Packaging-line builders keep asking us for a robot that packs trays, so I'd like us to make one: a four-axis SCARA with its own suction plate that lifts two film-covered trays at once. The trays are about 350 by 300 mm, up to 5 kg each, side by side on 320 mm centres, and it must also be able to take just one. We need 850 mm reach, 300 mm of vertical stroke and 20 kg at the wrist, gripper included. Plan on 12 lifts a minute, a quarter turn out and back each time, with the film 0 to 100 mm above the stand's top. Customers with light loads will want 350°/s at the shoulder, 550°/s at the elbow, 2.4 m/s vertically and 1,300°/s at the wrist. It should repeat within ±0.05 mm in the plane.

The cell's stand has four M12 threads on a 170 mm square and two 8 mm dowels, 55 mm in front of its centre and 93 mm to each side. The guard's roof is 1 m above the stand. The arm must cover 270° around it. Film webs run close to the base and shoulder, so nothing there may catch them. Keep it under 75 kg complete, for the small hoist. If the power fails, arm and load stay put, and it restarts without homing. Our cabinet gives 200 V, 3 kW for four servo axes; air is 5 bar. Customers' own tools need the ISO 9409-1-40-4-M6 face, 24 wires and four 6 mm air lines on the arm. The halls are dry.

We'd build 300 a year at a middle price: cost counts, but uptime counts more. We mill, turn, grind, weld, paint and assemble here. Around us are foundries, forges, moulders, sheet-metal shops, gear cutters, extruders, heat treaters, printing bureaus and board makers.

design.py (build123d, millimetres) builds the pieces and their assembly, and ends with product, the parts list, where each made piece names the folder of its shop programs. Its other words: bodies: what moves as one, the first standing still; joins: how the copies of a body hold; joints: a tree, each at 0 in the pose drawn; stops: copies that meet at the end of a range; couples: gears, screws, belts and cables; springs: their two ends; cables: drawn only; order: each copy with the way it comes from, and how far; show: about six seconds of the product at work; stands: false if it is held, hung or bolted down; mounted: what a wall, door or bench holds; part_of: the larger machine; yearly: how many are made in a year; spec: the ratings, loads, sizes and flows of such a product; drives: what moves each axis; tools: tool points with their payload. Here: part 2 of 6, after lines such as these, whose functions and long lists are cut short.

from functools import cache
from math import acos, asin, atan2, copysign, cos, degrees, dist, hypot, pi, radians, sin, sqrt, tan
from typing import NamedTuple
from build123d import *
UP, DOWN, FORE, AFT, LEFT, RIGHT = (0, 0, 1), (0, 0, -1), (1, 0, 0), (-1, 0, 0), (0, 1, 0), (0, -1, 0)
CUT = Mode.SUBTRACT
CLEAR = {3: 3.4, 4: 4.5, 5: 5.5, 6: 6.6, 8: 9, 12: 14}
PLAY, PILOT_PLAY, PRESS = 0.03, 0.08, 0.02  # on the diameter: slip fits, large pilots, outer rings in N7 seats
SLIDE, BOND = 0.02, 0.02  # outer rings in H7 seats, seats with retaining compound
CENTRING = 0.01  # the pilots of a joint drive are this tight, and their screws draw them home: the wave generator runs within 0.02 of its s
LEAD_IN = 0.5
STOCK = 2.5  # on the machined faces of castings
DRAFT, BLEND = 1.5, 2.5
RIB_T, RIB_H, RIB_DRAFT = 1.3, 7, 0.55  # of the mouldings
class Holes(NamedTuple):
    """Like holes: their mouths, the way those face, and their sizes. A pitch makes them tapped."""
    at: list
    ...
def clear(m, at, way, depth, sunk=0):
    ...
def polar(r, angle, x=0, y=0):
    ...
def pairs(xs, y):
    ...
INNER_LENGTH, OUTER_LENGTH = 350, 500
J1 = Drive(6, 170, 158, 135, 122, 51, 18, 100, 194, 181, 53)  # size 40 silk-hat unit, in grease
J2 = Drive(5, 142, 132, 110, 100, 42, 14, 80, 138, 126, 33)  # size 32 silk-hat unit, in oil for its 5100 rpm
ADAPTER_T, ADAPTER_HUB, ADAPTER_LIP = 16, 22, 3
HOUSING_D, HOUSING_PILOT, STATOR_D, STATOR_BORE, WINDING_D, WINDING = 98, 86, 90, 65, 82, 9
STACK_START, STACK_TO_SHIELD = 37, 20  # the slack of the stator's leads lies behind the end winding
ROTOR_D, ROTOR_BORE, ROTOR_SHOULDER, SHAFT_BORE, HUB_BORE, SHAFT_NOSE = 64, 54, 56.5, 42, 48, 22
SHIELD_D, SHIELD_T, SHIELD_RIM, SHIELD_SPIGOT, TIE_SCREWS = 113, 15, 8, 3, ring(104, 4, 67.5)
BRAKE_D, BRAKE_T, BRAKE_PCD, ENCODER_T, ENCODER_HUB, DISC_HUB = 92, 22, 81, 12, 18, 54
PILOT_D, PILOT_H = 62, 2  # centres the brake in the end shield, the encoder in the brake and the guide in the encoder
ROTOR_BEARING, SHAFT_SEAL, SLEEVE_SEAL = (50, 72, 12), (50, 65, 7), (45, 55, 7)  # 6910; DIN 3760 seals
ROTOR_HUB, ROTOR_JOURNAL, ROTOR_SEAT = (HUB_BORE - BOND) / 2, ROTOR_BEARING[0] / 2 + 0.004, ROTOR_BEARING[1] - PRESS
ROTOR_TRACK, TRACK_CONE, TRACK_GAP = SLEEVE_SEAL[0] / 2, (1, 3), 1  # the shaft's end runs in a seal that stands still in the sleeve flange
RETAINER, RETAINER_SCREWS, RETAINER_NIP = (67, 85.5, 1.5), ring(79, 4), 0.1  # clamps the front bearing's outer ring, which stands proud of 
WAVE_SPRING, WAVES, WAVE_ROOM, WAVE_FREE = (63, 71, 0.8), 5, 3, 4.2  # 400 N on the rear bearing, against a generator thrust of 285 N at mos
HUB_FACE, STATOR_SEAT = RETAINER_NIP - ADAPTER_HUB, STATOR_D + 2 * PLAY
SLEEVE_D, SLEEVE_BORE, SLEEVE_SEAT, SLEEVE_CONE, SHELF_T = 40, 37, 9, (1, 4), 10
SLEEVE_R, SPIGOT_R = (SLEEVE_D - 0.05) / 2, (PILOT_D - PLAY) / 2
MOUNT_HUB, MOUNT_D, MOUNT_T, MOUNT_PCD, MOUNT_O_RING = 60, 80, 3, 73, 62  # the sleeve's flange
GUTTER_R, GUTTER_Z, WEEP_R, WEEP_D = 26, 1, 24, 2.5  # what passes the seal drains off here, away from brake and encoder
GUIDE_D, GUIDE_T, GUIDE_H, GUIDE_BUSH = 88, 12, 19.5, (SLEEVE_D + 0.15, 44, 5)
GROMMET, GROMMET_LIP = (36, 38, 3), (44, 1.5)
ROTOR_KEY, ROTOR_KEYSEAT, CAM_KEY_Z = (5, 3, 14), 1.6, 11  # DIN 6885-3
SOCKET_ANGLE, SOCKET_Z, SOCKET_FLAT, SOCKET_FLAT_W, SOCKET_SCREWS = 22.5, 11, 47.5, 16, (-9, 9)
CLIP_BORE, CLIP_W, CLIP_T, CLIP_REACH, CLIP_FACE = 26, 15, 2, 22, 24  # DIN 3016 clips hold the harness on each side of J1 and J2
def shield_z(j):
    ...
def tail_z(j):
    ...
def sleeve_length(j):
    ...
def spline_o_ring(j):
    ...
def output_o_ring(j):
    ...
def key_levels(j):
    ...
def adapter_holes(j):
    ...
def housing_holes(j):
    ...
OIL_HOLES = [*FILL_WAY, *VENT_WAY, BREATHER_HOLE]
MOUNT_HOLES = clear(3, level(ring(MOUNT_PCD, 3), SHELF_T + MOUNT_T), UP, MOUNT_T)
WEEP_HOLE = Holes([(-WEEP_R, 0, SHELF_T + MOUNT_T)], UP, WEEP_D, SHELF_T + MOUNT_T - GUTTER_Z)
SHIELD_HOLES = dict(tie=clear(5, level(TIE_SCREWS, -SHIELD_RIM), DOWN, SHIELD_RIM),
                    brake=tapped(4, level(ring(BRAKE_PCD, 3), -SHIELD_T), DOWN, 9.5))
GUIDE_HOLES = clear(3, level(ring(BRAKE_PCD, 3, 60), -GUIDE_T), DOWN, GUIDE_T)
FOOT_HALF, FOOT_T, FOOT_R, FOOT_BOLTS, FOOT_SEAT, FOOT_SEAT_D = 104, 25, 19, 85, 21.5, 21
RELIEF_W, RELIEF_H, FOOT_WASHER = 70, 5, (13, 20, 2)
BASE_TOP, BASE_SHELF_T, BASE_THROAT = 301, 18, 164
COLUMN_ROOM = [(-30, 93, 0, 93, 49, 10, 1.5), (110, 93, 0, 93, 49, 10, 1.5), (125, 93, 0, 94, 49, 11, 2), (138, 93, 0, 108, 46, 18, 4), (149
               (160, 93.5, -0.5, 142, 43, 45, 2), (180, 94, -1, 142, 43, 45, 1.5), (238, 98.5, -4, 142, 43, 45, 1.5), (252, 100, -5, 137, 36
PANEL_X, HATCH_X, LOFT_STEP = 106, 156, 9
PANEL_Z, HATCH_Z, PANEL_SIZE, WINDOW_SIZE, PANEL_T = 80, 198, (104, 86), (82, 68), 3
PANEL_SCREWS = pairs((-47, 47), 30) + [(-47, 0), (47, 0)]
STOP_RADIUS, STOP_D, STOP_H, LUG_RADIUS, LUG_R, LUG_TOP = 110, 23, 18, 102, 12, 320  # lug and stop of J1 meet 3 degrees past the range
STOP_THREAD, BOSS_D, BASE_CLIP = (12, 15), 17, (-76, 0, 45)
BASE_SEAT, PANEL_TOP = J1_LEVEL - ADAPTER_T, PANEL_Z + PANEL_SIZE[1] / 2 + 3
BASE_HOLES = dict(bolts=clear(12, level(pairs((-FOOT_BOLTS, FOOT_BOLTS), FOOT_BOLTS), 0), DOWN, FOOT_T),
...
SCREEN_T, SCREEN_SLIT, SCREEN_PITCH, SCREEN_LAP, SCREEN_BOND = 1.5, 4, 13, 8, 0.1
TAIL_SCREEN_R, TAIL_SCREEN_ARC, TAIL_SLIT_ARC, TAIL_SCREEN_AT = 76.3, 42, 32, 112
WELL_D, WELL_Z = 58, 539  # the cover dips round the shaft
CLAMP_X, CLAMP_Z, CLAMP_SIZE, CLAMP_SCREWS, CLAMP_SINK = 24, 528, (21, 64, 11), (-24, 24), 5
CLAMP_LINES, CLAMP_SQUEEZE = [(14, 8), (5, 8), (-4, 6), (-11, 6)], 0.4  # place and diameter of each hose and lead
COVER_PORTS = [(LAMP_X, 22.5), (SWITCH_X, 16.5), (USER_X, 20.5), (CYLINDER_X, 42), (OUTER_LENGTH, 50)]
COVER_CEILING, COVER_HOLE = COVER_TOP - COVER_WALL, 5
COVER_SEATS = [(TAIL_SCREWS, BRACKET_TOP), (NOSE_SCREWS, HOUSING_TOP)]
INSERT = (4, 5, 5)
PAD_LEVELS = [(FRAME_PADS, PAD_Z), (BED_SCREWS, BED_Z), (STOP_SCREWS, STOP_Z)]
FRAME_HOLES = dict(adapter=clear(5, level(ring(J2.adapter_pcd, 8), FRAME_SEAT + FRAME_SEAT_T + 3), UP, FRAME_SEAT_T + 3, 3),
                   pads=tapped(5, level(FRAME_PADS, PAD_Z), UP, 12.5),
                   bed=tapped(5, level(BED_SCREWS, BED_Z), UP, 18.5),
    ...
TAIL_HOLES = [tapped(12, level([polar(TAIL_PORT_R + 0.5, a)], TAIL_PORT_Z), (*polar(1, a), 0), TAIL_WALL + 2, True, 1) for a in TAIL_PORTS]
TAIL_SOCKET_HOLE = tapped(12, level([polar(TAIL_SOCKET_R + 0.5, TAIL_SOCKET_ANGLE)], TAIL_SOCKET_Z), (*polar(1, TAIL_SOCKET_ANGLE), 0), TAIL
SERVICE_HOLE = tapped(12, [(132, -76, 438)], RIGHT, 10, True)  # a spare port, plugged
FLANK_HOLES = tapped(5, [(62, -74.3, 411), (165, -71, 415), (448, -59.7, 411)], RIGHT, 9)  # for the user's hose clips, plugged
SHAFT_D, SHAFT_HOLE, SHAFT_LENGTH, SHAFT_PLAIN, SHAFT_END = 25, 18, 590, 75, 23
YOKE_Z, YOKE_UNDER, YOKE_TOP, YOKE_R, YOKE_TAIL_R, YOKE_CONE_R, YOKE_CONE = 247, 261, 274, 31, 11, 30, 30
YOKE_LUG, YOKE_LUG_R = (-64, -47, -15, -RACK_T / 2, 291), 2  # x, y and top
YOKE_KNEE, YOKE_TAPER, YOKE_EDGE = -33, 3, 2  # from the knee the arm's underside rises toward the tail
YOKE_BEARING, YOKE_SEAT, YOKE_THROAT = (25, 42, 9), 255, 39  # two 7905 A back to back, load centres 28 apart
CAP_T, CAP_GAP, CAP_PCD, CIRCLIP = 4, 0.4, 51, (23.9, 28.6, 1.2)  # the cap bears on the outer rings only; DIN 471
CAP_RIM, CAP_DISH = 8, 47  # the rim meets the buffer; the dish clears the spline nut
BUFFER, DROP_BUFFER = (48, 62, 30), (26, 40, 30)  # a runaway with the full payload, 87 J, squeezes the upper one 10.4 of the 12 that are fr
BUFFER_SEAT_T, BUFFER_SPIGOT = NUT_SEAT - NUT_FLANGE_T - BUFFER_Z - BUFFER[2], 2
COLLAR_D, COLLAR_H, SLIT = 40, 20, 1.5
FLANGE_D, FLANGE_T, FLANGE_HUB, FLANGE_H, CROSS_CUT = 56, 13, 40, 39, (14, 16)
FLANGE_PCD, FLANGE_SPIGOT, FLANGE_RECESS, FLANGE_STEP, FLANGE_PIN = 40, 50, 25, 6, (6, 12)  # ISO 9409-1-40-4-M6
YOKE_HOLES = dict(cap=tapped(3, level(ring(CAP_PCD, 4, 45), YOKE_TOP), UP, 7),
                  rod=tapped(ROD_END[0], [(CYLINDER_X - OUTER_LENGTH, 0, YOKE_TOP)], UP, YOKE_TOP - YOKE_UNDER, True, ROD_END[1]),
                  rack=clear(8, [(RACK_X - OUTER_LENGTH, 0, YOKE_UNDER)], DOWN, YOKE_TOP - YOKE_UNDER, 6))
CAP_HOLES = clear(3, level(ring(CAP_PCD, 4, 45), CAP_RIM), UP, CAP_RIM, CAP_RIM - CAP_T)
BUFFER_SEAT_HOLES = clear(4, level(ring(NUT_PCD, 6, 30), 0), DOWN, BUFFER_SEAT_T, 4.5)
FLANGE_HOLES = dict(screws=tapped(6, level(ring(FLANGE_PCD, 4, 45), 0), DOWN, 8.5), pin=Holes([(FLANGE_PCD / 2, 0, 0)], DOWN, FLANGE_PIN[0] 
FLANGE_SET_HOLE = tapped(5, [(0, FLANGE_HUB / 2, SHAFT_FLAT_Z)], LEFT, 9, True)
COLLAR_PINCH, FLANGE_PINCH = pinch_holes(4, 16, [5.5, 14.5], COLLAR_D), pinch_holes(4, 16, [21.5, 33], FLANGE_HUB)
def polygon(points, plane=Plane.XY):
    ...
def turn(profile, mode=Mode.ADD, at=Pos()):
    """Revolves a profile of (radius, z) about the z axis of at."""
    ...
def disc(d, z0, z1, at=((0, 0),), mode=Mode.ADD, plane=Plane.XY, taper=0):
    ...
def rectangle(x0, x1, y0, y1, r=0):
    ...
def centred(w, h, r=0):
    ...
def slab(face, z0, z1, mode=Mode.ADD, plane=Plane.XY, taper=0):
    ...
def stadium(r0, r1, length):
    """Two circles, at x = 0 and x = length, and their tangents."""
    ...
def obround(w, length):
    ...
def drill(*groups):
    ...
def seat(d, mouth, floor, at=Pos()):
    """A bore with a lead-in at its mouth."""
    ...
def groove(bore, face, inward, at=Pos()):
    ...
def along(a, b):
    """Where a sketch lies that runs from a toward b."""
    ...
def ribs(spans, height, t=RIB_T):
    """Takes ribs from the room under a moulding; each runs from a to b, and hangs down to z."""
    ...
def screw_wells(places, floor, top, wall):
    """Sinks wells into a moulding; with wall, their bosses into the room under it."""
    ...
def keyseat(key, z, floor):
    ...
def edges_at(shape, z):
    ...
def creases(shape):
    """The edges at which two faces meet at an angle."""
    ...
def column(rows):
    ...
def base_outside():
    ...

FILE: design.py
@cache
def base_core():
    """The room inside the base, run out through both ends and both windows."""
    shelf = BASE_SEAT - BASE_SHELF_T
    with BuildPart() as core:
        column(COLUMN_ROOM)
        split(bisect_by=Plane.XY.offset(shelf), keep=Keep.BOTTOM)
        fillet(edges_at(core.part, shelf), 4)
        r, floor = J1.adapter_d / 2 - STOCK, BASE_SEAT + STOCK
        turn([(0, shelf - 1), (BASE_THROAT / 2, shelf - 1), (BASE_THROAT / 2, floor), (r, floor, 2), (r, BASE_TOP + 30), (0, BASE_TOP + 30)])
        w, h = WINDOW_SIZE[0] / 2, WINDOW_SIZE[1] / 2
        window = polygon([(w, -h), (w, h), (0, h + 1), (-w, h), (-w, -h), (0, -h - 1)])
        for x, z in ((PANEL_X, PANEL_Z), (HATCH_X, HATCH_Z)):
            slab(Pos(0, z) * window.fillet_2d(5, [v for v in window.vertices() if abs(v.X) > 1]), 60, x + 25, plane=Plane.YZ)
        slab(Pos(BASE_CLIP[:2]) * Rot(0, 0, 180) * stadium(BOSS_D / 2, BOSS_D / 2 + 3, 25), BASE_CLIP[2] - STOCK, BASE_CLIP[2] + 16, CUT)
    return core.part


def make_base():
    with BuildPart() as base:
        add(base_outside())
        add(base_core(), mode=CUT)
        slab(rectangle(-200, HATCH_X, -200, 200), 0, BASE_TOP, Mode.INTERSECT)
        slab(rectangle(-80, 80, 0, PANEL_TOP), PANEL_X, PANEL_X + 10, CUT, Plane.YZ)
        for size in ((300, RELIEF_W), (RELIEF_W, 300)):
            slab(centred(*size), 0, RELIEF_H, CUT)
        seat(J1.adapter_d, BASE_TOP, BASE_SEAT)
        disc(FOOT_SEAT_D, FOOT_SEAT, FOOT_SEAT + 4, [p[:2] for p in BASE_HOLES["bolts"].at], CUT)
        disc(CLIP_FACE, BASE_CLIP[2] - STOCK, BASE_CLIP[2], [BASE_CLIP[:2]], CUT)
        drill(*BASE_HOLES.values())
    return base.part


def make_connector_panel():
    with BuildPart() as panel:
        slab(centred(*PANEL_SIZE, 5), 0, PANEL_T)
        disc(CLEAR[4], 0, PANEL_T, PANEL_SCREWS, CUT)
        disc(MAIN_D + 0.5, 0, PANEL_T, [MAIN_AT], CUT)
        drill(*PANEL_HOLES.values())
    return panel.part


def make_battery_hatch():
    with BuildPart() as hatch:
        slab(centred(*PANEL_SIZE, 5), 0, PANEL_T)
        disc(CLEAR[4], 0, PANEL_T, PANEL_SCREWS, CUT)
        drill(*HATCH_HOLES.values())
    return hatch.part


def make_encoder_board():
    with BuildPart() as board:
        slab(centred(*BOARD_SIZE[:2]), 0, BOARD_SIZE[2])
        disc(3.2, 0, BOARD_SIZE[2], BOARD_SCREWS, CUT)
    return board.part


# ---- Inner arm
def inner_plan(inset=0, x0=-200, x1=600, r=8):
    """The inner arm's outline, inset, and cut off square at x0 or x1 with corners of radius r."""
    face = (stadium(SHOULDER_R - inset, ELBOW_R - inset, INNER_LENGTH) & rectangle(x0, x1, -200, 200)).faces()[0]
    corners = [v for v in face.vertices() if min(abs(v.X - x0), abs(v.X - x1)) < 0.01]
    return face.fillet_2d(r, corners) if corners else face


def lug_plan():
    return Pos(-LUG_RADIUS, 0) * stadium(LUG_R, LUG_R + 4, 20)


@cache
def inner_arm_outside():
    with BuildPart() as arm:
        slab(inner_plan(), INNER_SEAM, INNER_BOTTOM - STOCK, taper=1.1)
        fillet(edges_at(arm.part, INNER_BOTTOM - STOCK), 6)
        disc(2 * NECK_R, INNER_BOTTOM + 5, NECK_Z - STOCK, taper=1.1)
        slab(lug_plan(), LUG_TOP, NECK_Z - STOCK, taper=DRAFT)
        slab(inner_plan(), INNER_SEAM, INNER_TOP + STOCK, taper=4)
        fillet(edges_at(arm.part, INNER_TOP + STOCK), 6)
        slab(rectangle(-200, SHOULDER_LID_END - 1, -200, 200), INNER_TOP + STOCK, INNER_SEAM + STOCK, CUT, taper=3)
    return arm.part


def room_plans():
    """The outline of the room in the inner arm, and that of its bay between the reducers' drums."""
    ends = [(0, SHOULDER_R, J1), (INNER_LENGTH, ELBOW_R, J2)]
    with BuildSketch(mode=Mode.PRIVATE) as room:
        add(inner_plan(INNER_SIDE))
        for x, r, _ in ends:
            with Locations((x, 0)):
                Circle(r - INNER_WALL - 0.5)
        fillet([v for v in room.vertices() if abs(v.Y) > 1], SIDE_BLEND)
    with BuildSketch(mode=Mode.PRIVATE) as bay:
        add(inner_plan(INNER_SIDE))
        for x, _, j in ends:
            with Locations((x, 0)):
                Circle(j.ring_d / 2 + INNER_WALL, mode=CUT)
        fillet([v for v in bay.vertices() if abs(v.Y) > 1], DRUM_BLEND)
    return room.face(), bay.face()


@cache
def inner_arm_core():
    """The room that runs from the shoulder's top opening to the elbow's bottom opening."""
    floor, roof = INNER_BOTTOM + INNER_WALL, INNER_TOP - INNER_WALL
    top, bottom, lip, sill = INNER_SEAM + 25, INNER_BOTTOM - 25, SHOULDER_LID_END - 8, ELBOW_LID_START + 8
    shelves, (room, bay) = (SHOULDER_SEAT + SHELF_T + 1, ELBOW_SEAT - SHELF_T - 1), room_plans()
    with BuildPart() as core:
        side = polygon([(-100, floor), (sill, floor), (sill, bottom), (450, bottom), (450, roof), (lip + 22, roof), (lip + 16, INNER_SEAM - INNER_WALL), (lip, INNER_SEAM - INNER_WALL), (lip, top), (-100, top)], Plane.XZ)
        extrude(side, 100, both=True)
        slab(room, bottom, top, Mode.INTERSECT)
        slab(inner_plan(x1=lip) - bay, bottom, shelves[0], CUT)
        slab(inner_plan(x0=sill) - bay, shelves[1], top, CUT)
        for (x, y), angle in zip(SHOULDER_POSTS, (150, -150, 45, -45)):
            slab(Pos(x, y) * Rot(0, 0, angle) * stadium(7, 16, 22), INNER_SEAM - (16 if x > 0 else 40), top, CUT)
        for (x, y), angle in zip(ELBOW_POSTS, (30, -30, 135, -135)):
            slab(Pos(x, y) * Rot(0, 0, angle) * stadium(7, 8 if x > INNER_LENGTH else 18, 24), bottom, INNER_BOTTOM + 16, CUT)
        disc(30, roof, INNER_TOP - INNER_HOLES["elbow_stop"].depth, [(ELBOW_STOP_X, 0)], CUT, taper=10)
        disc(BOSS_D, roof, INNER_TOP - DIP_BOSS, [DIP_AT], CUT, taper=10)
        fillet([e for z in (roof, floor, *shelves) for e in edges_at(core.part, z)], BLEND)
        slab(rectangle(lip - SIDE_BLEND, lip + BLEND, -100, 100) - inner_plan(INNER_SIDE, x1=lip, r=SIDE_BLEND), INNER_SEAM - INNER_WALL, top, CUT)
        slab(rectangle(sill - BLEND, sill + SIDE_BLEND + 5, -100, 100) - inner_plan(INNER_SIDE, x0=sill, r=SIDE_BLEND), bottom, floor, CUT)
        for x, y, z in (INNER_EARTH, INNER_CLIP):
            disc(BOSS_D, floor - 1, z + STOCK, [(x, y)], CUT, taper=3)
    return core.part


def make_inner_arm():
    elbow = Pos(INNER_LENGTH, 0)
    with BuildPart() as arm:
        add(inner_arm_outside())
        add(inner_arm_core(), mode=CUT)
        slab(centred(1000, 300), NECK_Z, INNER_TOP, Mode.INTERSECT)
        slab(rectangle(-100, SHOULDER_LID_END + 1, -100, 100), INNER_SEAM, INNER_TOP, CUT)
        slab(rectangle(NECK_R + 4, 500, -100, 100), NECK_Z, INNER_BOTTOM, CUT)
        seat(J1.ring_d + PILOT_PLAY, NECK_Z, SHOULDER_SEAT)
        seat(J2.ring_d + PILOT_PLAY, INNER_TOP, ELBOW_SEAT, elbow)
        for z, inward, at in ((SHOULDER_SEAT, 1, Pos()), (ELBOW_SEAT, -1, elbow)):
            face = z + inward * SHELF_T
            disc(MOUNT_D + 2, face, face + inward * STOCK, mode=CUT, plane=at)
            seat(MOUNT_HUB + PLAY, face, z, at)
            groove(MOUNT_O_RING, face, -inward, at)
        for x, y, z in (INNER_EARTH, INNER_CLIP):
            disc(BOSS_D + 3, z, z + STOCK, [(x, y)], CUT)
        groove(output_o_ring(J1), SHOULDER_SEAT, 1)
        groove(output_o_ring(J2), ELBOW_SEAT, -1, elbow)
        drill(*INNER_HOLES.values())
    return arm.part


def lid_body(inset, x0, x1, depth, screws, wall):
    """A lid on z = 0; with wall, the room under it. Its bosses stand on the arm's posts, and ribs run from boss to boss."""
    top = depth + LID_WALL - wall
    with BuildPart() as lid:
        slab(inner_plan(inset + wall, x0 + wall, x1 - wall, 13 - wall), 0, top, taper=4)
        fillet(edges_at(lid.part, top), 8 - wall)
        screw_wells(screws, LID_WALL, top, wall)
        if wall:
            ribs([(screws[a], screws[b], top - RIB_H) for a in (0, 3) for b in (1, 2)], RIB_H, LID_WALL / 2)
        else:
            fillet([e for e in creases(lid.part) if (e @ 0.5).Z > depth], 1)
            slab(Pos(x0 if x0 > 0 else x1, 0) * centred(*GATE_PAD[:2]), 0, GATE_PAD[2])
    return lid.part


SHOULDER_LID = (0.5, -200, SHOULDER_LID_END, SHOULDER_LID_DEPTH, SHOULDER_POSTS)
ELBOW_LID = (ELBOW_LID_INSET, ELBOW_LID_START, 600, ELBOW_LID_DEPTH, ELBOW_POSTS)


def hollow_lid(sizes):
    with BuildPart() as lid:
        add(lid_body(*sizes, 0))
        add(lid_body(*sizes, LID_WALL), mode=CUT)
        disc(CLEAR[4], 0, LID_WALL, sizes[-1], CUT)
    return lid.part


def make_shoulder_lid():
    return hollow_lid(SHOULDER_LID)


def make_elbow_lid():
    return hollow_lid(ELBOW_LID)


# ---- Outer arm
def frame_hull(tail=0, nose=0):
    loft([Pos(0, 0, z) * stadium(a - tail, b - nose, OUTER_LENGTH) for z, a, b in FRAME_ROWS])


@cache
def frame_outside():
    with BuildPart() as frame:
        frame_hull()
        fillet(edges_at(frame.part, FRAME_BOTTOM), 4)
        flare = [(CHIN_R + (z - CHIN_Z) * tan(radians(CHIN_FLARE)), z) for z in (CHIN_Z - STOCK, FRAME_BOTTOM + 2)]
        turn([(0, flare[0][1]), *flare, (0, flare[1][1])], at=Pos(OUTER_LENGTH, 0))
        disc(2 * SCALLOP_R, -5, 45, [(SCALLOP_R, 0)], CUT, Rot(0, 0, -90) * Pos(SCALLOP_FOOT, 0, FRAME_BOTTOM) * Rot(0, SCALLOP_LEAN, 0))
    return frame.part


@cache
def frame_room():
    floor, under, (rear, front) = FRAME_BOTTOM + FLOOR_T, DECK_TOP - FLOOR_T, BULKHEADS
    with BuildPart() as room:
        frame_hull(TAIL_WALL, NOSE_WALL)
        split(bisect_by=Plane.XY.offset(floor))
        box = [(rear, floor), (rear + FLOOR_T, floor), (rear + FLOOR_T, under), (front - FLOOR_T, under), (front - FLOOR_T, floor), (front, floor), (front, under), (DECK_END, under), (DECK_END, DECK_TOP), (rear, DECK_TOP)]
        extrude(polygon(box, Plane.XZ), 100, both=True, mode=CUT)
        slab(rectangle(-BELT_WAY / 2, BELT_WAY / 2, BELT_SILL, under, 4), rear, front, plane=Plane.YZ)
        fillet(edges_at(room.part, floor), BLEND)
        disc(164, floor - 1, FRAME_SEAT + FRAME_SEAT_T + 1, mode=CUT, taper=25)
        for (x0, y0), (x1, y1) in NOSE_RIBS:
            for side in (1, -1):
                slab(Plane((x0, side * y0), (x1 - x0, side * (y1 - y0))) * stadium(3, 3, hypot(x1 - x0, y1 - y0)), floor - 1, RIB_TOP, CUT, taper=DRAFT)
        slab(Pos(STOP_SCREWS[-1]) * Rot(0, 0, 180) * stadium(3, 3, dist(*NOSE_RIBS[-1])), floor - 1, RIB_TOP, CUT, taper=DRAFT)
        for pads, top in PAD_LEVELS:
            root = PAD_R - 1 + (top - floor) * tan(radians(DRAFT))
            extrude([Pos(x, y, floor - 1) * Rot(0, 0, 90 * y / PAD_Y) * stadium(root, root, 30) for x, y in pads], top + STOCK - floor + 1, taper=DRAFT, mode=CUT)
        disc(BOSS_D, floor - 1, BOSS_Z + STOCK, [*BRACKET_FEET, OUTER_EARTH], CUT, taper=3)
        disc(42, floor - 1, CYLINDER_BOSS_Z + STOCK, [(CYLINDER_X, 0)], CUT, taper=4)
        disc(NUT_BOSS_D, floor - 1, NUT_BOSS_TOP, [(OUTER_LENGTH, 0)], CUT, taper=10)
    return room.part


def pad_face(x, y):
    """The sizes and the middle of the face that is milled on a pad, along the wall and clear of it."""
    length, width, r = PAD_FACE
    return (length, width, r) if y else (width, length, r), polar(-PAD_INSET, 90 * y / PAD_Y, x, y)


def make_outer_arm():
    nose = Pos(OUTER_LENGTH, 0)
    with BuildPart() as frame:
        add(frame_outside())
        add(frame_room(), mode=CUT)
        split(bisect_by=Plane.XY.offset(CHIN_Z))
        slab(centred(1400, 300) - stadium(*RIM[1:], OUTER_LENGTH), RIM[0], FRAME_TOP, CUT)
        for pads, top in PAD_LEVELS:
            extrude([Pos(*at, top) * centred(*size) for size, at in (pad_face(*pad) for pad in pads)], STOCK + 1, mode=CUT)
        disc(BOSS_D + 3, BOSS_Z, FRAME_TOP, [*BRACKET_FEET, OUTER_EARTH], CUT)
        disc(44, CYLINDER_BOSS_Z, CYLINDER_BOSS_Z + STOCK, [(CYLINDER_X, 0)], CUT)
        seat(J2.adapter_d, FRAME_BOTTOM, FRAME_SEAT)
        disc(FRAME_THROAT, FRAME_SEAT, PAD_Z, mode=CUT)
        disc(PLUG_NOTCH, FRAME_SEAT, PAD_Z, [PLUG_NOTCH_AT], CUT)
        for places, z in DOWEL_LEVELS:
            disc(BED_BUSH[1], z - BUSH_SEAT, z, places, CUT)
        disc(CHIN_BORE, CHIN_Z, NUT_SEAT, [(OUTER_LENGTH, 0)], CUT)
        seat(NUT_BODY + PLAY, NUT_SEAT, NUT_BOSS_TOP, nose)
        slab(rectangle(*LUG_WAY), CHIN_Z, NUT_BOSS_TOP, CUT)
        drill(*FRAME_HOLES.values(), *TAIL_HOLES, TAIL_SOCKET_HOLE, SERVICE_HOLE, FLANK_HOLES)
    return frame.part


def crown(x):
    return COVER_TOP - CROWN_R + sqrt(CROWN_R**2 - max(x - CROWN_START, 0) ** 2)


def crease(x):
    """The line at which the cover's side leans in: level at the tail, then curving ever more steeply down to the nose."""
    return CREASE_TAIL - (CREASE_TAIL - CREASE_NOSE) * (max(x, 0) / (OUTER_LENGTH + COVER_NOSE_R)) ** 2.3


def flank_ring(rise, wall, z=None):
    """A closed line round the cover's leaning flank: rise is 0 at the crease and 1 a little above the crown."""
    plan, points = stadium(COVER_TAIL_R - BAND_STEP, COVER_NOSE_R - BAND_STEP, OUTER_LENGTH).outer_wire(), []
    tail = plan.param_at_point((BAND_STEP - COVER_TAIL_R, 0))
    for k in range(64):
        p, along = plan @ ((tail + k / 64) % 1), plan % ((tail + k / 64) % 1)
        lean = radians(FLANK_TAIL + (FLANK_NOSE - FLANK_TAIL) * p.X / OUTER_LENGTH)
        up = rise * (crown(p.X) + 6 - crease(p.X))
        inset = (crease(p.X) - BAND_TOP) * tan(radians(COVER_DRAFT)) + up * tan(lean) + wall / cos(lean)
        points.append(p + Vector(-along.Y, along.X) * inset + Vector(0, 0, z or crease(p.X) + up))
    return Wire([Edge.make_spline(points, periodic=True, parameters=list(range(65)))])


@cache
def cover_body(wall=0):
    """The cover as a solid; with wall, the room under it."""
    def plan(z, inset):
        return Pos(0, 0, z) * stadium(COVER_TAIL_R - wall - inset, COVER_NOSE_R - wall - inset, OUTER_LENGTH)

    top, end, draft = COVER_TOP - wall, 600, tan(radians(COVER_DRAFT))
    with BuildPart() as cover:
        extrude(plan(COVER_RIM, BAND_STEP - (BAND_TOP - COVER_RIM) * draft), 140, taper=COVER_DRAFT)
        add(Solid.make_loft([flank_ring(-0.3, wall, COVER_RIM - 10), flank_ring(-0.3, wall), flank_ring(1.3, wall), flank_ring(1.3, wall, COVER_TOP + 40)], True), mode=Mode.INTERSECT)
        with BuildSketch(Plane.XZ):
            with BuildLine():
                arc = CenterArc((CROWN_START, COVER_TOP - CROWN_R), CROWN_R - wall, 90, -22)
                Polyline(arc @ 1, (end, COVER_RIM - 5), (-100, COVER_RIM - 5), (-100, top), arc @ 0)
            make_face()
        extrude(amount=100, both=True, mode=Mode.INTERSECT)
        fillet([e for e in creases(cover.part) if abs((e @ 0.5).Z - crease((e @ 0.5).X)) < 6], CREASE_R - wall)
        fillet([e for e in creases(cover.part) if (e @ 0.5).Z > BAND_TOP], CROWN_EDGE_R - wall)
        loft([plan(COVER_RIM, -0.3), plan(BAND_TOP - wall / 3, 0.3), plan(BAND_TOP + 3 - wall / 3, 2.6)], ruled=True)
        floor, r = WELL_Z - wall, WELL_D / 2 + wall
        turn([(0, floor), (r, floor), (r + (top - floor) * draft, top), (0, top)], CUT, Pos(OUTER_LENGTH, 0))
        fillet([e for e in creases(cover.part) if (e @ 0.5).Z > floor + 0.1], COVER_WALL + 1 - wall)
        for places, z in COVER_SEATS:
            screw_wells(places, z + COVER_WALL, top, wall)
        fillet([e for e in creases(cover.part) if (e @ 0.5).Z > BRACKET_TOP + 2 * COVER_WALL], COVER_WALL + 1 - wall)
    return cover.part


@cache
def cover_room():
    """Ribs cross under the crown, and run down the flanks to just over the arm's rim."""
    with BuildPart() as room:
        add(cover_body(COVER_WALL))
        ribs([((x, -COVER_TAIL_R), (x, COVER_TAIL_R), crown(x) - COVER_WALL - RIB_H) for x in CROWN_RIBS], RIB_H + 1)
        flanks = [(x, cover_side(side, x).position.Y, side) for x, side in pairs(FLANK_RIBS, 1)]
        ribs([((x, y - side * (COVER_WALL + RIB_H)), (x, y), BAND_TOP) for x, y, side in flanks], COVER_TOP - BAND_TOP, FLANK_RIB_T)
    return room.part


def cover_side(side, x=0, z=BAND_TOP):
    """The outer face of the cover's flat side (-1 right, 1 left) at x and z: x forward, y up, z toward the right."""
    taper, draft = asin((COVER_TAIL_R - COVER_NOSE_R) / OUTER_LENGTH), radians(COVER_DRAFT)
    y = (COVER_TAIL_R - BAND_STEP - (z - BAND_TOP) * tan(draft) - x * sin(taper)) / cos(taper)
    outward = Vector(sin(taper) * cos(draft), side * cos(taper) * cos(draft), sin(draft))
    return Location(Plane((x, side * y, z), (cos(taper), -side * sin(taper), 0), outward * -side))


CLAMP_AT = cover_side(-1, CLAMP_X, CLAMP_Z)
CLAMP_HOLES = clear(4, [tuple((CLAMP_AT * Pos(0, y)).position) for y in CLAMP_SCREWS], tuple(Plane(CLAMP_AT).z_dir), COVER_WALL + 1)


def vent_windows():
    return [Plane.XZ * rectangle(x - VENT_W / 2, x + VENT_W / 2, sill, head, VENT_R) for x, sill, head in TAIL_VENTS + REAR_VENTS + FRONT_VENTS]


def clamp_windows():
    return [Plane.XZ * Pos(x, z) * Face(Wire.make_circle(COVER_HOLE / 2)) for x, _, z in CLAMP_HOLES.at]


def make_cover():
    with BuildPart() as cover:
        add(cover_body())
        add(cover_room(), mode=CUT)
        extrude(vent_windows(), 100, both=True, mode=CUT)
        extrude(clamp_windows(), 100, mode=CUT)
        for x, d in COVER_PORTS:
            disc(d, STOP_TOP - 5, COVER_TOP + 1, [(x, 0)], CUT)
        slab(Pos(RACK_X, 0) * centred(*RACK_SLOT), STOP_TOP, COVER_TOP, CUT)
        for places, z in COVER_SEATS:
            disc(COVER_HOLE, z, z + COVER_WALL, places, CUT)
    return cover.part


def vent_screen(vents):
    """The slitted sheet behind a group of vents, about the sill of the first."""
    x0, sill = vents[0][:2]
    reach, last = VENT_W / 2 + SCREEN_LAP, vents[-1][0] - x0
    with BuildPart() as screen:
        slab(polygon([(-reach, -SCREEN_LAP), (last + reach, -SCREEN_LAP), (last + reach, vents[-1][2] - sill - 1), (last / 2, vents[len(vents) // 2][2] - sill + 3), (-reach, vents[0][2] - sill + 2)]), 0, SCREEN_T)
        for y in range(2, vents[0][2] - sill - SCREEN_SLIT, SCREEN_PITCH):
            end = max(x - x0 for x, _, head in vents if head - sill >= y + SCREEN_SLIT)
            slab(Pos(end / 2, y) * obround(SCREEN_SLIT, end + VENT_W), 0, SCREEN_T, CUT)
    return screen.part


def make_rear_screen():
    return vent_screen(REAR_VENTS)


def make_front_screen():
    return vent_screen(FRONT_VENTS)


TAIL_SCREEN_W, TAIL_SLIT = (radians(arc) * (TAIL_SCREEN_R - SCREEN_T / 2) for arc in (TAIL_SCREEN_ARC, TAIL_SLIT_ARC))


def tail_screen_plan(slit):
    height = TAIL_VENTS[0][2] - TAIL_VENTS[0][1]
    slits = [Pos(0, y) * obround(SCREEN_SLIT, slit).outer_wire() for y in range(2, height - SCREEN_SLIT, SCREEN_PITCH)]
    return Face(rectangle(-TAIL_SCREEN_W / 2, TAIL_SCREEN_W / 2, -SCREEN_LAP, height + 2).outer_wire(), slits)


def make_tail_screen():
    """Rolled to the tail's round, about the middle of its sill; the hollow side is +z."""
    axis, plan = Axis((0, 0, TAIL_SCREEN_R), LEFT), tail_screen_plan((2 * TAIL_SCREEN_R - SCREEN_T) * sin(radians(TAIL_SLIT_ARC / 2)))
    with BuildPart() as screen:
        edge = Plane.YZ * rectangle(-SCREEN_LAP, plan.bounding_box().max.Y, 0, SCREEN_T)
        revolve(edge.rotate(axis, -TAIL_SCREEN_ARC / 2), axis, TAIL_SCREEN_ARC)
        slab(plan, -1, TAIL_SCREEN_R, Mode.INTERSECT)
    return screen.part


def clamp_half(grooved):
    w, h, t = CLAMP_SIZE
    slab(centred(w, h, 3), 0, t)
    for y, d in CLAMP_LINES:
        disc(d - CLAMP_SQUEEZE, -w, w, [(y, grooved)], CUT, Plane.YZ)


CLAMP_CAP_HOLES = clear(4, [(0, y, CLAMP_SIZE[2]) for y in CLAMP_SCREWS], UP, CLAMP_SIZE[2], CLAMP_SINK)
INSERT_HOLES = Holes(CLAMP_CAP_HOLES.at, UP, INSERT[1], CLAMP_SIZE[2])


def make_hose_clamp():
    _, h, t = CLAMP_SIZE
    with BuildPart() as clamp:
        slab(rectangle(6, 24, h / 2 - 13, h / 2, 2), 0, 9)
        clamp_half(t)
        drill(INSERT_HOLES)
    return clamp.part


def make_clamp_cap():
    with BuildPart() as cap:
        clamp_half(0)
        drill(CLAMP_CAP_HOLES)
    return cap.part

def bracket_outline(toe, knee, shoulder, end):
    """The portal seen along the arm; its legs slant between the bends, from knee to shoulder."""
    outer, inner, lintel = BRACKET_STANCE + BRACKET_LEG / 2, BRACKET_STANCE - BRACKET_LEG / 2, shoulder + BRACKET_T + BRACKET_BEND - BRACKET_BEAM
    half = [(BRACKET_HALF - BRACKET_LEG, lintel), (inner, knee), (inner, toe), (outer, toe), (outer, knee), (BRACKET_HALF, shoulder), (BRACKET_HALF, end)]
    face = polygon(half + [(-y, z) for y, z in half[::-1]])
    return face.fillet_2d(6, [v for v in face.vertices() if abs(v.Y - lintel) < 0.01])


def make_harness_bracket():
    bend, lip = BRACKET_T + BRACKET_BEND, BRACKET_X - BRACKET_LIP
    with BuildPart() as bracket:
        slab(rectangle(0, BRACKET_BACK, BOSS_Z, BRACKET_TOP, bend), -100, 100, plane=Plane.XZ)
        slab(rectangle(0, BRACKET_BACK - BRACKET_T, BOSS_Z + BRACKET_T, BRACKET_TOP - BRACKET_T, BRACKET_BEND), -100, 100, CUT, Plane.XZ)
        slab(bracket_outline(BOSS_Z, BOSS_Z + bend, BRACKET_TOP - bend, BRACKET_TOP), lip, BRACKET_BACK, Mode.INTERSECT, Plane.YZ)
        drill(*BRACKET_HOLES.values())
    return bracket.part


# ---- Joint drives
def adapter_profile(j):
    seal, bearing, pilot = SHAFT_SEAL[1] / 2, ROTOR_SEAT / 2, (j.spline_d - CENTRING) / 2
    rim, hub, floor = j.adapter_d / 2 - PILOT_PLAY, (HOUSING_PILOT + CENTRING) / 2, ROTOR_BEARING[2] - ADAPTER_HUB
    return [(bearing, HUB_FACE, LEAD_IN), (hub, HUB_FACE, LEAD_IN), (hub, -ADAPTER_T), (rim, -ADAPTER_T, LEAD_IN), (rim, 0, LEAD_IN),
            (pilot + 3, 0), (pilot + 3, ADAPTER_LIP, LEAD_IN), (pilot, ADAPTER_LIP, LEAD_IN), (pilot, 0), (seal, 0, LEAD_IN), (seal, -SHAFT_SEAL[2]),
            (seal - 2, -SHAFT_SEAL[2]), (seal - 2, floor), (bearing, floor)]


def adapter(j, *oil_holes):
    with BuildPart() as flange:
        turn(adapter_profile(j))
        groove(spline_o_ring(j), 0, -1)
        drill(*adapter_holes(j).values(), *oil_holes)
    return flange.part


def housing_profile(j):
    return [(STATOR_SEAT / 2, shield_z(j), LEAD_IN), (HOUSING_D / 2, shield_z(j), LEAD_IN), (HOUSING_D / 2, -ADAPTER_T, LEAD_IN),
            (HOUSING_PILOT / 2, -ADAPTER_T, LEAD_IN), (HOUSING_PILOT / 2, -STACK_START), (STATOR_SEAT / 2, -STACK_START)]


def motor_housing(j):
    with BuildPart() as housing:
        turn(housing_profile(j))
        slab(Pos(0, shield_z(j) + SOCKET_Z) * centred(HOUSING_D, SOCKET_FLAT_W), SOCKET_FLAT, HOUSING_D, CUT, Plane.YZ)
        drill(*housing_holes(j).values())
    return housing.part


def rotor_shaft_profile(j):
    bore, hub, journal, core = SHAFT_BORE / 2, ROTOR_HUB, ROTOR_JOURNAL, ROTOR_BORE / 2 - PLAY
    rear, end = shield_z(j) + SHIELD_SPIGOT, j.length - TRACK_GAP
    return [(bore, tail_z(j)), (hub, tail_z(j), LEAD_IN), (hub, rear - 15), (journal, rear - 15, LEAD_IN), (journal, rear), (core, rear, LEAD_IN), (core, -STACK_START),
            (ROTOR_SHOULDER / 2, -STACK_START), (ROTOR_SHOULDER / 2, -ADAPTER_HUB), (journal, -ADAPTER_HUB), (journal, 1, LEAD_IN), (hub, 1), (hub, SHAFT_NOSE, LEAD_IN),
            (ROTOR_TRACK, SHAFT_NOSE), (ROTOR_TRACK, end - TRACK_CONE[1]), (ROTOR_TRACK - TRACK_CONE[0], end), (bore, end)]


def rotor_shaft(j):
    with BuildPart() as shaft:
        turn(rotor_shaft_profile(j))
        for z in key_levels(j):
            keyseat(ROTOR_KEY, z, HUB_BORE / 2 - ROTOR_KEYSEAT)
    return shaft.part


def sleeve_profile(j):
    """The cone at its free end leads it through the rotor shaft and into the bush."""
    bore, end = SLEEVE_BORE / 2, -sleeve_length(j)
    return [(bore, end), (SLEEVE_R - SLEEVE_CONE[0], end), (SLEEVE_R, end + SLEEVE_CONE[1]), (SLEEVE_R, 0, 0.4), (bore, 0, 0.4)]


def sleeve(j):
    with BuildPart() as tube:
        turn(sleeve_profile(j))
    return tube.part


def make_j1_adapter():
    return adapter(J1)


def make_j2_adapter():
    return adapter(J2, *OIL_HOLES)


def make_j1_motor_housing():
    return motor_housing(J1)


def make_j2_motor_housing():
    return motor_housing(J2)


def make_j1_rotor_shaft():
    return rotor_shaft(J1)


def make_j2_rotor_shaft():
    return rotor_shaft(J2)


def make_j1_sleeve():
    return sleeve(J1)


def make_j2_sleeve():
    return sleeve(J2)


def make_rotor_retainer():
    bore, d, t = RETAINER
    with BuildPart() as retainer:
        disc(d, 0, t)
        disc(bore, 0, t, mode=CUT)
        disc(CLEAR[3], 0, t, RETAINER_SCREWS, CUT)
    return retainer.part


SHIELD_FLOOR, SHIELD_SEAT, SHIELD_PILOT = SHIELD_SPIGOT - ROTOR_BEARING[2] - WAVE_ROOM, (ROTOR_BEARING[1] + SLIDE) / 2, (STATOR_SEAT + CENTRING) / 2
SHIELD_PROFILE = [(PILOT_D / 2, -SHIELD_T, LEAD_IN), (BRAKE_D / 2, -SHIELD_T, 0.3), (BRAKE_D / 2, -SHIELD_RIM), (SHIELD_D / 2, -SHIELD_RIM, 0.3), (SHIELD_D / 2, 0, 0.3), (SHIELD_PILOT, 0),
                  (SHIELD_PILOT, SHIELD_SPIGOT, LEAD_IN), (SHIELD_SEAT, SHIELD_SPIGOT, LEAD_IN), (SHIELD_SEAT, SHIELD_FLOOR), (PILOT_D / 2, SHIELD_FLOOR)]


def make_end_shield():
    """Of iron, so that the sprung bearing slides in the same fit hot and cold."""
    with BuildPart() as shield:
        turn(SHIELD_PROFILE)
        drill(*SHIELD_HOLES.values())
    return shield.part


MOUNT_TOP, MOUNT_NOSE = SHELF_T + MOUNT_T, -TRACK_GAP - SLEEVE_SEAL[2]
MOUNT_PROFILE = [(SLEEVE_SEAL[1] / 2, MOUNT_NOSE, LEAD_IN), (MOUNT_HUB / 2, MOUNT_NOSE, LEAD_IN), (MOUNT_HUB / 2, SHELF_T), (MOUNT_D / 2, SHELF_T), (MOUNT_D / 2, MOUNT_TOP, 0.3),
                 (GROMMET[1] / 2, MOUNT_TOP, 0.3), (GROMMET[1] / 2, SLEEVE_SEAT), (SLEEVE_R - PRESS, SLEEVE_SEAT), (SLEEVE_R - PRESS, GUTTER_Z, LEAD_IN), (GUTTER_R, GUTTER_Z),
                 (GUTTER_R, -TRACK_GAP), (SLEEVE_SEAL[1] / 2, -TRACK_GAP)]


def make_sleeve_flange():
    """Carries the harness sleeve and the seal of the rotor shaft's end; it goes in when the joint is bolted."""
    with BuildPart() as flange:
        turn(MOUNT_PROFILE)
        drill(MOUNT_HOLES, WEEP_HOLE)
    return flange.part


GUIDE_FLOOR, GUIDE_NECK, GUIDE_ROOM, GUIDE_WAY = GUIDE_BUSH[2] - GUIDE_T, GROMMET[2] - GUIDE_H, DISC_HUB / 2 + 1, SLEEVE_D / 2 + 0.5
GUIDE_PROFILE = [(GROMMET[1] / 2, -GUIDE_H, LEAD_IN), (26, -GUIDE_H, LEAD_IN), (26, -GUIDE_T), (GUIDE_D / 2, -GUIDE_T, LEAD_IN), (GUIDE_D / 2, 0, LEAD_IN), (SPIGOT_R, 0), (SPIGOT_R, PILOT_H, 0.3),
                 (GUIDE_ROOM, PILOT_H), (GUIDE_ROOM, GUIDE_FLOOR), (GUIDE_BUSH[1] / 2, GUIDE_FLOOR, LEAD_IN), (GUIDE_BUSH[1] / 2, -GUIDE_T), (GUIDE_WAY, -GUIDE_T), (GUIDE_WAY, GUIDE_NECK), (GROMMET[1] / 2, GUIDE_NECK)]


def make_sleeve_guide():
    """Centres the free end of the harness sleeve in the turning rotor shaft."""
    with BuildPart() as guide:
        turn(GUIDE_PROFILE)
        drill(GUIDE_HOLES)
    return guide.part


# ---- Roll drive
def keyway_top(bore, key):
    return bore / 2 + key[1] / 2 - 0.2


def keyseat_floor(bore, key):
    return bore / 2 - key[1] / 2 - 0.5


def slots(points, z):
    extrude([Pos(x, y) * obround(CLEAR[5], CLEAR[5] + SLOT_TRAVEL) for x, y in points], z, mode=CUT)


def make_motor_plate():
    with BuildPart() as plate:
        slab(centred(*MOTOR_PLATE_SIZE, 4), 0, MOTOR_PLATE_T)
        seat(SERVO_PILOT + PLAY, MOTOR_PLATE_T, 0)
        slots(MOTOR_PLATE_SLOTS, MOTOR_PLATE_T)
        drill(MOTOR_PLATE_HOLES)
    return plate.part


def make_countershaft_carrier():
    """A sled for the whole first stage. One jack screw drives the motor back on it, the other the sled back from the bulkhead."""
    _, d, w = LOWER_BEARING
    with BuildPart() as carrier:
        slab(Face(polygon(CARRIER_CORNERS).outer_wire().offset_2d(CARRIER_R)), 0, CARRIER_T)
        for at in JACK_LUGS:
            slab(Pos(at) * centred(*JACK_LUG[:2]), CARRIER_T, JACK_LUG[2])
        seat(d - PRESS / 2, CARRIER_T, CARRIER_T - w)
        disc(d - 4, 0, CARRIER_T, mode=CUT)
        slab(Pos(-centres(BELT_1), 0) * obround(*CARRIER_WAY), 0, CARRIER_T, CUT)
        slots(CARRIER_SLOTS, CARRIER_T)
        drill(*CARRIER_HOLES.values(), *JACK_HOLES)
    return carrier.part


def make_bearing_bridge():
    """Holds the countershaft above the second belt."""
    (length, width, top), (way, under), (_, d, w), hole = BRIDGE_SIZE, BRIDGE_WAY, UPPER_BEARING, BRIDGE_HOLES["dowel"]
    with BuildPart() as bridge:
        slab(centred(length, width, 3), 0, top)
        slab(centred(length, way), 0, under, CUT)
        seat(d + 0.01, under, under + w + BRIDGE_FLOAT)
        disc(d - 5, under, top, mode=CUT)
        slab(along(*BRIDGE_DOWELS[::-1]) * obround(hole.d, hole.d + DOWEL_TRAVEL), 0, hole.depth, CUT)
        drill(*BRIDGE_HOLES.values())
    return bridge.part


def stepped(*steps):
    """A solid shaft from z = 0: each step's radius and end. Every outer corner has a lead-in, which takes up the whole of a low step."""
    radii, ends = [0, *(r for r, _ in steps), 0], [0, *(z for _, z in steps)]
    return [(r, z, 0.6 if abs(a - b) < 0.6 else 0.3) if r == max(a, b) else (r, z) for a, b, z in zip(radii, radii[1:], ends) for r in (a, b)]


def journal(bearing):
    return bearing[0] / 2 + 0.003


COUNTER_LOW = BRIDGE_Z - WHEEL_WEB
COUNTER_HIGH = COUNTER_LOW + BRIDGE_WAY[1]
COUNTER_KEY_Z = (COUNTER_LOW + COUNTER_HIGH) / 2
COUNTERSHAFT_PROFILE = stepped(((COUNTER_SEAT - PLAY) / 2, WEB_T), (WHEEL_FLANGE / 2, 2 * WEB_T), (9.5, COUNTER_LOW - LOWER_BEARING[2]), (journal(LOWER_BEARING), COUNTER_LOW),
                               ((COUNTER_SEAT - PLAY) / 2, COUNTER_HIGH), (journal(UPPER_BEARING), COUNTER_HIGH + UPPER_BEARING[2]))


def make_countershaft():
    with BuildPart() as shaft:
        turn(COUNTERSHAFT_PROFILE)
        keyseat(COUNTER_KEY, COUNTER_KEY_Z, keyseat_floor(COUNTER_SEAT, COUNTER_KEY))
        drill(COUNTERSHAFT_HOLES)
    return shaft.part


# ---- Lift drive
PINION_AXIS = Location(Plane((0, PINION_Y, PINION_Z), LEFT, FORE))


@cache
def lift_housing_outside():
    """As cast: the bed, the gearhead's wall, the block of both cheeks, and a web that ties them."""
    foot, top, root = BED_Z - STOCK, HOUSING_TOP + STOCK, STOCK + WALL_ROOT
    with BuildPart() as housing:
        slab(Pos(RACK_X, 0) * centred(200, 200), foot, BED_SKIN)
        slab(rectangle(WALL_X[0] - 15, WALL_X[1] + WALL_ROOT, WALL_Y[0] - WALL_ROOT, WALL_Y[1] + 15, 4), BED_SKIN, top, taper=WALL_DRAFT)
        slab(rectangle(CHEEK_SPAN[0] - STOCK, CHEEK_SPAN[1] + root, CHEEK_Y[0] - root, CHEEK_Y[1], 4), BED_SKIN, top, taper=WALL_DRAFT)
        fillet([edge for wire in housing.faces().filter_by(Axis.Z).sort_by()[1].inner_wires() for edge in wire.edges()], 3)
        slab(rectangle(WALL_X[0], CHEEKS[0][1], *BED_WEB[:2]), BED_SKIN, BED_WEB[2], taper=3)
        slab(rectangle(BED_X[0] - root, BED_X[1], -BED_HALF, BED_HALF, 6), foot, top, Mode.INTERSECT, taper=WALL_DRAFT)
        turn([(0, foot), (CYLINDER_WAY / 2, foot), (CYLINDER_WAY / 2 + (top - foot) * tan(radians(WALL_DRAFT)), top), (0, top)], CUT, Pos(CYLINDER_X, 0))
    return housing.part


def make_lift_housing():
    (_, d, w), bed, top, bush = PINION_BEARING, BED_Z + BED_T, HOUSING_TOP, BED_BUSH[1] + 0.02
    with BuildPart() as housing:
        add(lift_housing_outside())
        slab(rectangle(*BED_X, -BED_HALF, BED_HALF), BED_Z, top, Mode.INTERSECT)
        for xs in ((CHEEKS[0][1], CHEEKS[1][0]), (CHEEK_SPAN[1], BED_X[1])):
            slab(rectangle(*xs, -BED_HALF, BED_HALF), bed, top, CUT)
        slab(rectangle(CYLINDER_X, BED_X[1], -BED_HALF, CHEEK_Y[0]), PLATE_PAD_Z, top, CUT)
        slab(Pos(RACK_X, 0) * centred(*RACK_SLOT), BED_Z, bed, CUT)
        for notch in BED_NOTCHES:
            slab(rectangle(*notch), BED_Z, BED_SKIN, CUT)
        disc(bush, BED_Z, BED_Z + BUSH_ROOM, BED_DOWELS[:1], CUT)
        slab(along(*BED_DOWELS[::-1]) * obround(bush, bush + BUSH_TRAVEL), BED_Z, BED_Z + BUSH_ROOM, CUT)
        seat(GEARHEAD_PILOT + PILOT_PLAY, WALL_X[0], WALL_X[1] + WALL_ROOT, PINION_AXIS)
        seat(d, CHEEKS[1][1], CHEEKS[0][1] - w, PINION_AXIS)
        disc(d - 6, CHEEK_SPAN[0] - STOCK, CHEEKS[0][1], mode=CUT, plane=PINION_AXIS)
        drill(*LIFT_HOLES.values())
    return housing.part


PINION_STEPS = [(GEARHEAD_BORE / 2 - 0.01, CHEEKS[0][1] - PINION_BEARING[2] - 1), (journal(PINION_BEARING), CHEEKS[0][1]), (PINION_SEAT / 2 - 0.01, RACK_X + PINION_W / 2),
                (PINION_COLLAR / 2, CHEEKS[1][0]), (journal(PINION_BEARING), CHEEKS[1][1])]
PINION_SHAFT_PROFILE = stepped(*((r, x - PINION_SHAFT_X) for r, x in PINION_STEPS))


def make_pinion_shaft():
    with BuildPart() as shaft:
        turn(PINION_SHAFT_PROFILE)
        for x, d in PINION_KEYS:
            keyseat(PINION_KEY, x - PINION_SHAFT_X, keyseat_floor(d, PINION_KEY))
    return shaft.part


def make_rocker():
    """Carries the back roller, and presses the rack into the pinion with twice its spring's force."""
    with BuildPart() as rocker:
        slab(centred(*ROCKER_SIZE), -ROCKER_Y[1], -ROCKER_Y[0], plane=Plane.XZ)
        slab(centred(*ROCKER_WAY), -ROCKER_Y[1], -ROCKER_Y[0], CUT, Plane.XZ)
        drill(*ROCKER_HOLES.values())
    return rocker.part


def make_spring_plate():
    with BuildPart() as plate:
        slab(rectangle(*SPRING_PLATE), 0, SPRING_PLATE_T)
        disc(CLEAR[3], 0, SPRING_PLATE_T, SPRING_PLATE_SCREWS, CUT)
    return plate.part


def make_rack_guide():
    """Holds the rack's sides along the arm, with 90 N at most, and feeds grease to its teeth."""
    with BuildPart() as guide:
        slab(rectangle(*CHEEK_SPAN, -RACK_GUIDE_Y, RACK_GUIDE_Y, 2), 0, RACK_GUIDE_H)
        slab(Pos(RACK_X, 0) * centred(*RACK_GUIDE_WAY), 0, RACK_GUIDE_H, CUT)
        chamfer([edge for face in guide.faces().filter_by(Axis.Z) for edge in face.inner_wires()[0].edges()], LEAD_IN)
        drill(*RACK_GUIDE_HOLES.values())
    return guide.part


STEADY_SHOULDER, STEADY_TOP = STEADY_BEARING[1] - 4, STEADY_SEAT + STEADY_BEARING[2]


def make_stop_bracket():
    """Bridges the nose on three pads and two dowel bushes; the upper spline nut's bearing stands on its shoulder."""
    with BuildPart() as bracket:
        for angle in (90, -90):
            slab(Rot(0, 0, angle) * stadium(STOP_BOSS / 2, STOP_EAR / 2, PAD_Y), STOP_Z, STOP_Z + STOP_EAR_T)
        slab(Face(polygon(STOP_EARS).outer_wire().offset_2d(STOP_EAR / 2)), STOP_Z, STOP_Z + STOP_EAR_T)
        disc(STOP_BOSS, STOP_Z + STOP_EAR_T, STOP_FACE)
        seat(STEADY_BEARING[1] + BOND, STOP_FACE, STEADY_SEAT)
        disc(STEADY_SHOULDER, STOP_Z, STEADY_SEAT, mode=CUT)
        slab(along((0, -PAD_Y), (0, PAD_Y)) * obround(STOP_HOLES["dowels"].d, STOP_HOLES["dowels"].d + BUSH_TRAVEL), STOP_Z, STOP_Z + BUSH_ROOM, CUT)
        drill(*STOP_HOLES.values())
    return bracket.part


def steady_cap_profile():
    spigot, room, foot = STEADY_BEARING[1] / 2 - 0.05, STEADY_NUT[0] / 2 + 1, STEADY_TOP + 0.05 - STOP_FACE
    ledge, roof, top = (z - STOP_FACE for z in (STEADY_TOP + STEADY_COLLAR[1] + 1, STEADY_Z + STEADY_NUT[1] + 1, STOP_TOP))
    return [(STEADY_SHOULDER / 2, foot), (spigot, foot, 0.3), (spigot, 0), (STOP_BOSS / 2, 0, 0.3), (STOP_BOSS / 2, STEADY_CAP_T, 0.3), (STEADY_CROWN / 2, STEADY_CAP_T), (STEADY_CROWN / 2, top, LEAD_IN),
            (STOP_HOLE / 2, top, LEAD_IN), (STOP_HOLE / 2, roof), (room, roof), (room, ledge), (STEADY_SHOULDER / 2, ledge)]


def make_steady_cap():
    """Shuts the bearing in. The drop buffer lands on it, and it hands the blow to the bracket."""
    with BuildPart() as cap:
        turn(steady_cap_profile())
        drill(STEADY_CAP_HOLES)
    return cap.part


def buffer_seat_profile():
    bore, rim, relief = NUT_D / 2 + 1, CHIN_BORE / 2 - 0.5, BUFFER_SEAT_T - 0.5
    return [(bore, -BUFFER_SPIGOT), (BUFFER[0] / 2, -BUFFER_SPIGOT, LEAD_IN), (BUFFER[0] / 2, 0), (rim, 0, 0.3), (rim, BUFFER_SEAT_T, LEAD_IN), (NUT_BODY / 2, BUFFER_SEAT_T), (NUT_BODY / 2 - 0.5, relief), (bore, relief)]


def make_buffer_seat():
    """Leads the upper buffer's blow through the rim of the spline's fixed flange into the arm, past the nut and its bearing."""
    with BuildPart() as backing:
        turn(buffer_seat_profile())
        drill(BUFFER_SEAT_HOLES)
    return backing.part


# ---- Shaft group
def yoke_body(stock=0):
    """Cast with its draft from the top face, which is milled."""
    grown = stock * tan(radians(DRAFT))
    with BuildPart() as yoke:
        slab(Rot(0, 0, 180) * stadium(YOKE_R + grown, YOKE_TAIL_R + grown, OUTER_LENGTH - CYLINDER_X), YOKE_TOP + stock, YOKE_UNDER, taper=DRAFT)
        if not stock:
            fillet(edges_at(yoke.part, YOKE_TOP), YOKE_EDGE)
        split(bisect_by=Plane(Pos(YOKE_KNEE, 0, YOKE_UNDER) * Rot(0, YOKE_TAPER, 0)))
        disc(2 * YOKE_CONE_R, YOKE_UNDER, YOKE_Z, taper=YOKE_CONE)
        slab(rectangle(*YOKE_LUG[:3], YOKE_LUG[3] + STOCK, YOKE_LUG_R), YOKE_TOP, YOKE_LUG[4], taper=DRAFT)
    return yoke.part


def make_yoke():
    with BuildPart() as yoke:
        add(yoke_body())
        slab(centred(200, 100) - rectangle(*YOKE_LUG[:4], YOKE_LUG_R), YOKE_TOP, YOKE_LUG[4], CUT)
        seat(YOKE_BEARING[1], YOKE_TOP, YOKE_SEAT)
        disc(YOKE_THROAT, YOKE_Z, YOKE_SEAT, mode=CUT)
        drill(*YOKE_HOLES.values())
    return yoke.part


CAP_SPIGOT = YOKE_SEAT + 2 * YOKE_BEARING[2] - YOKE_TOP
CAP_PROFILE = [(15.5, 1), (18.5, 1), (18.5, CAP_SPIGOT), (YOKE_BEARING[1] / 2 - 0.05, CAP_SPIGOT, 0.3), (YOKE_BEARING[1] / 2 - 0.05, CAP_GAP), (YOKE_R, CAP_GAP, LEAD_IN),
               (YOKE_R, CAP_RIM, LEAD_IN), (CAP_DISH / 2, CAP_RIM, LEAD_IN), (CAP_DISH / 2, CAP_T), (15.5, CAP_T, LEAD_IN)]


def make_yoke_cap():
    with BuildPart() as cap:
        turn(CAP_PROFILE)
        drill(CAP_HOLES)
    return cap.part


COLLAR_PROFILE = [(SHAFT_D / 2, 0, 0.8), (COLLAR_D / 2, 0, 0.8), (COLLAR_D / 2, COLLAR_H, 0.8), (SHAFT_D / 2, COLLAR_H)]  # square under the lock nut
FLANGE_PROFILE = [(FLANGE_RECESS / 2, 0, LEAD_IN), (FLANGE_SPIGOT / 2, 0, LEAD_IN), (FLANGE_SPIGOT / 2, FLANGE_STEP), (FLANGE_D / 2, FLANGE_STEP, LEAD_IN), (FLANGE_D / 2, FLANGE_T, LEAD_IN), (FLANGE_HUB / 2, FLANGE_T),
                  (FLANGE_HUB / 2, FLANGE_H, LEAD_IN), (SHAFT_END / 2, FLANGE_H, 0.3), (SHAFT_END / 2, FLANGE_STEP), (FLANGE_RECESS / 2, FLANGE_STEP)]


def make_stop_collar():
    with BuildPart() as collar:
        turn(COLLAR_PROFILE)
        slab(rectangle(0, COLLAR_D, -SLIT / 2, SLIT / 2), 0, COLLAR_H, CUT)
        drill(*COLLAR_PINCH)
    return collar.part


def make_tool_flange():
    """A cross cut frees the hub's jaws, so the slit stays out of the tool face."""
    with BuildPart() as flange:
        turn(FLANGE_PROFILE)
        slab(rectangle(0, FLANGE_D, -FLANGE_D, FLANGE_D), *CROSS_CUT, CUT)
        slab(rectangle(0, FLANGE_D, -SLIT / 2, SLIT / 2), CROSS_CUT[1], FLANGE_H, CUT)
        drill(*FLANGE_PINCH, *FLANGE_HOLES.values(), FLANGE_SET_HOLE)
    return flange.part
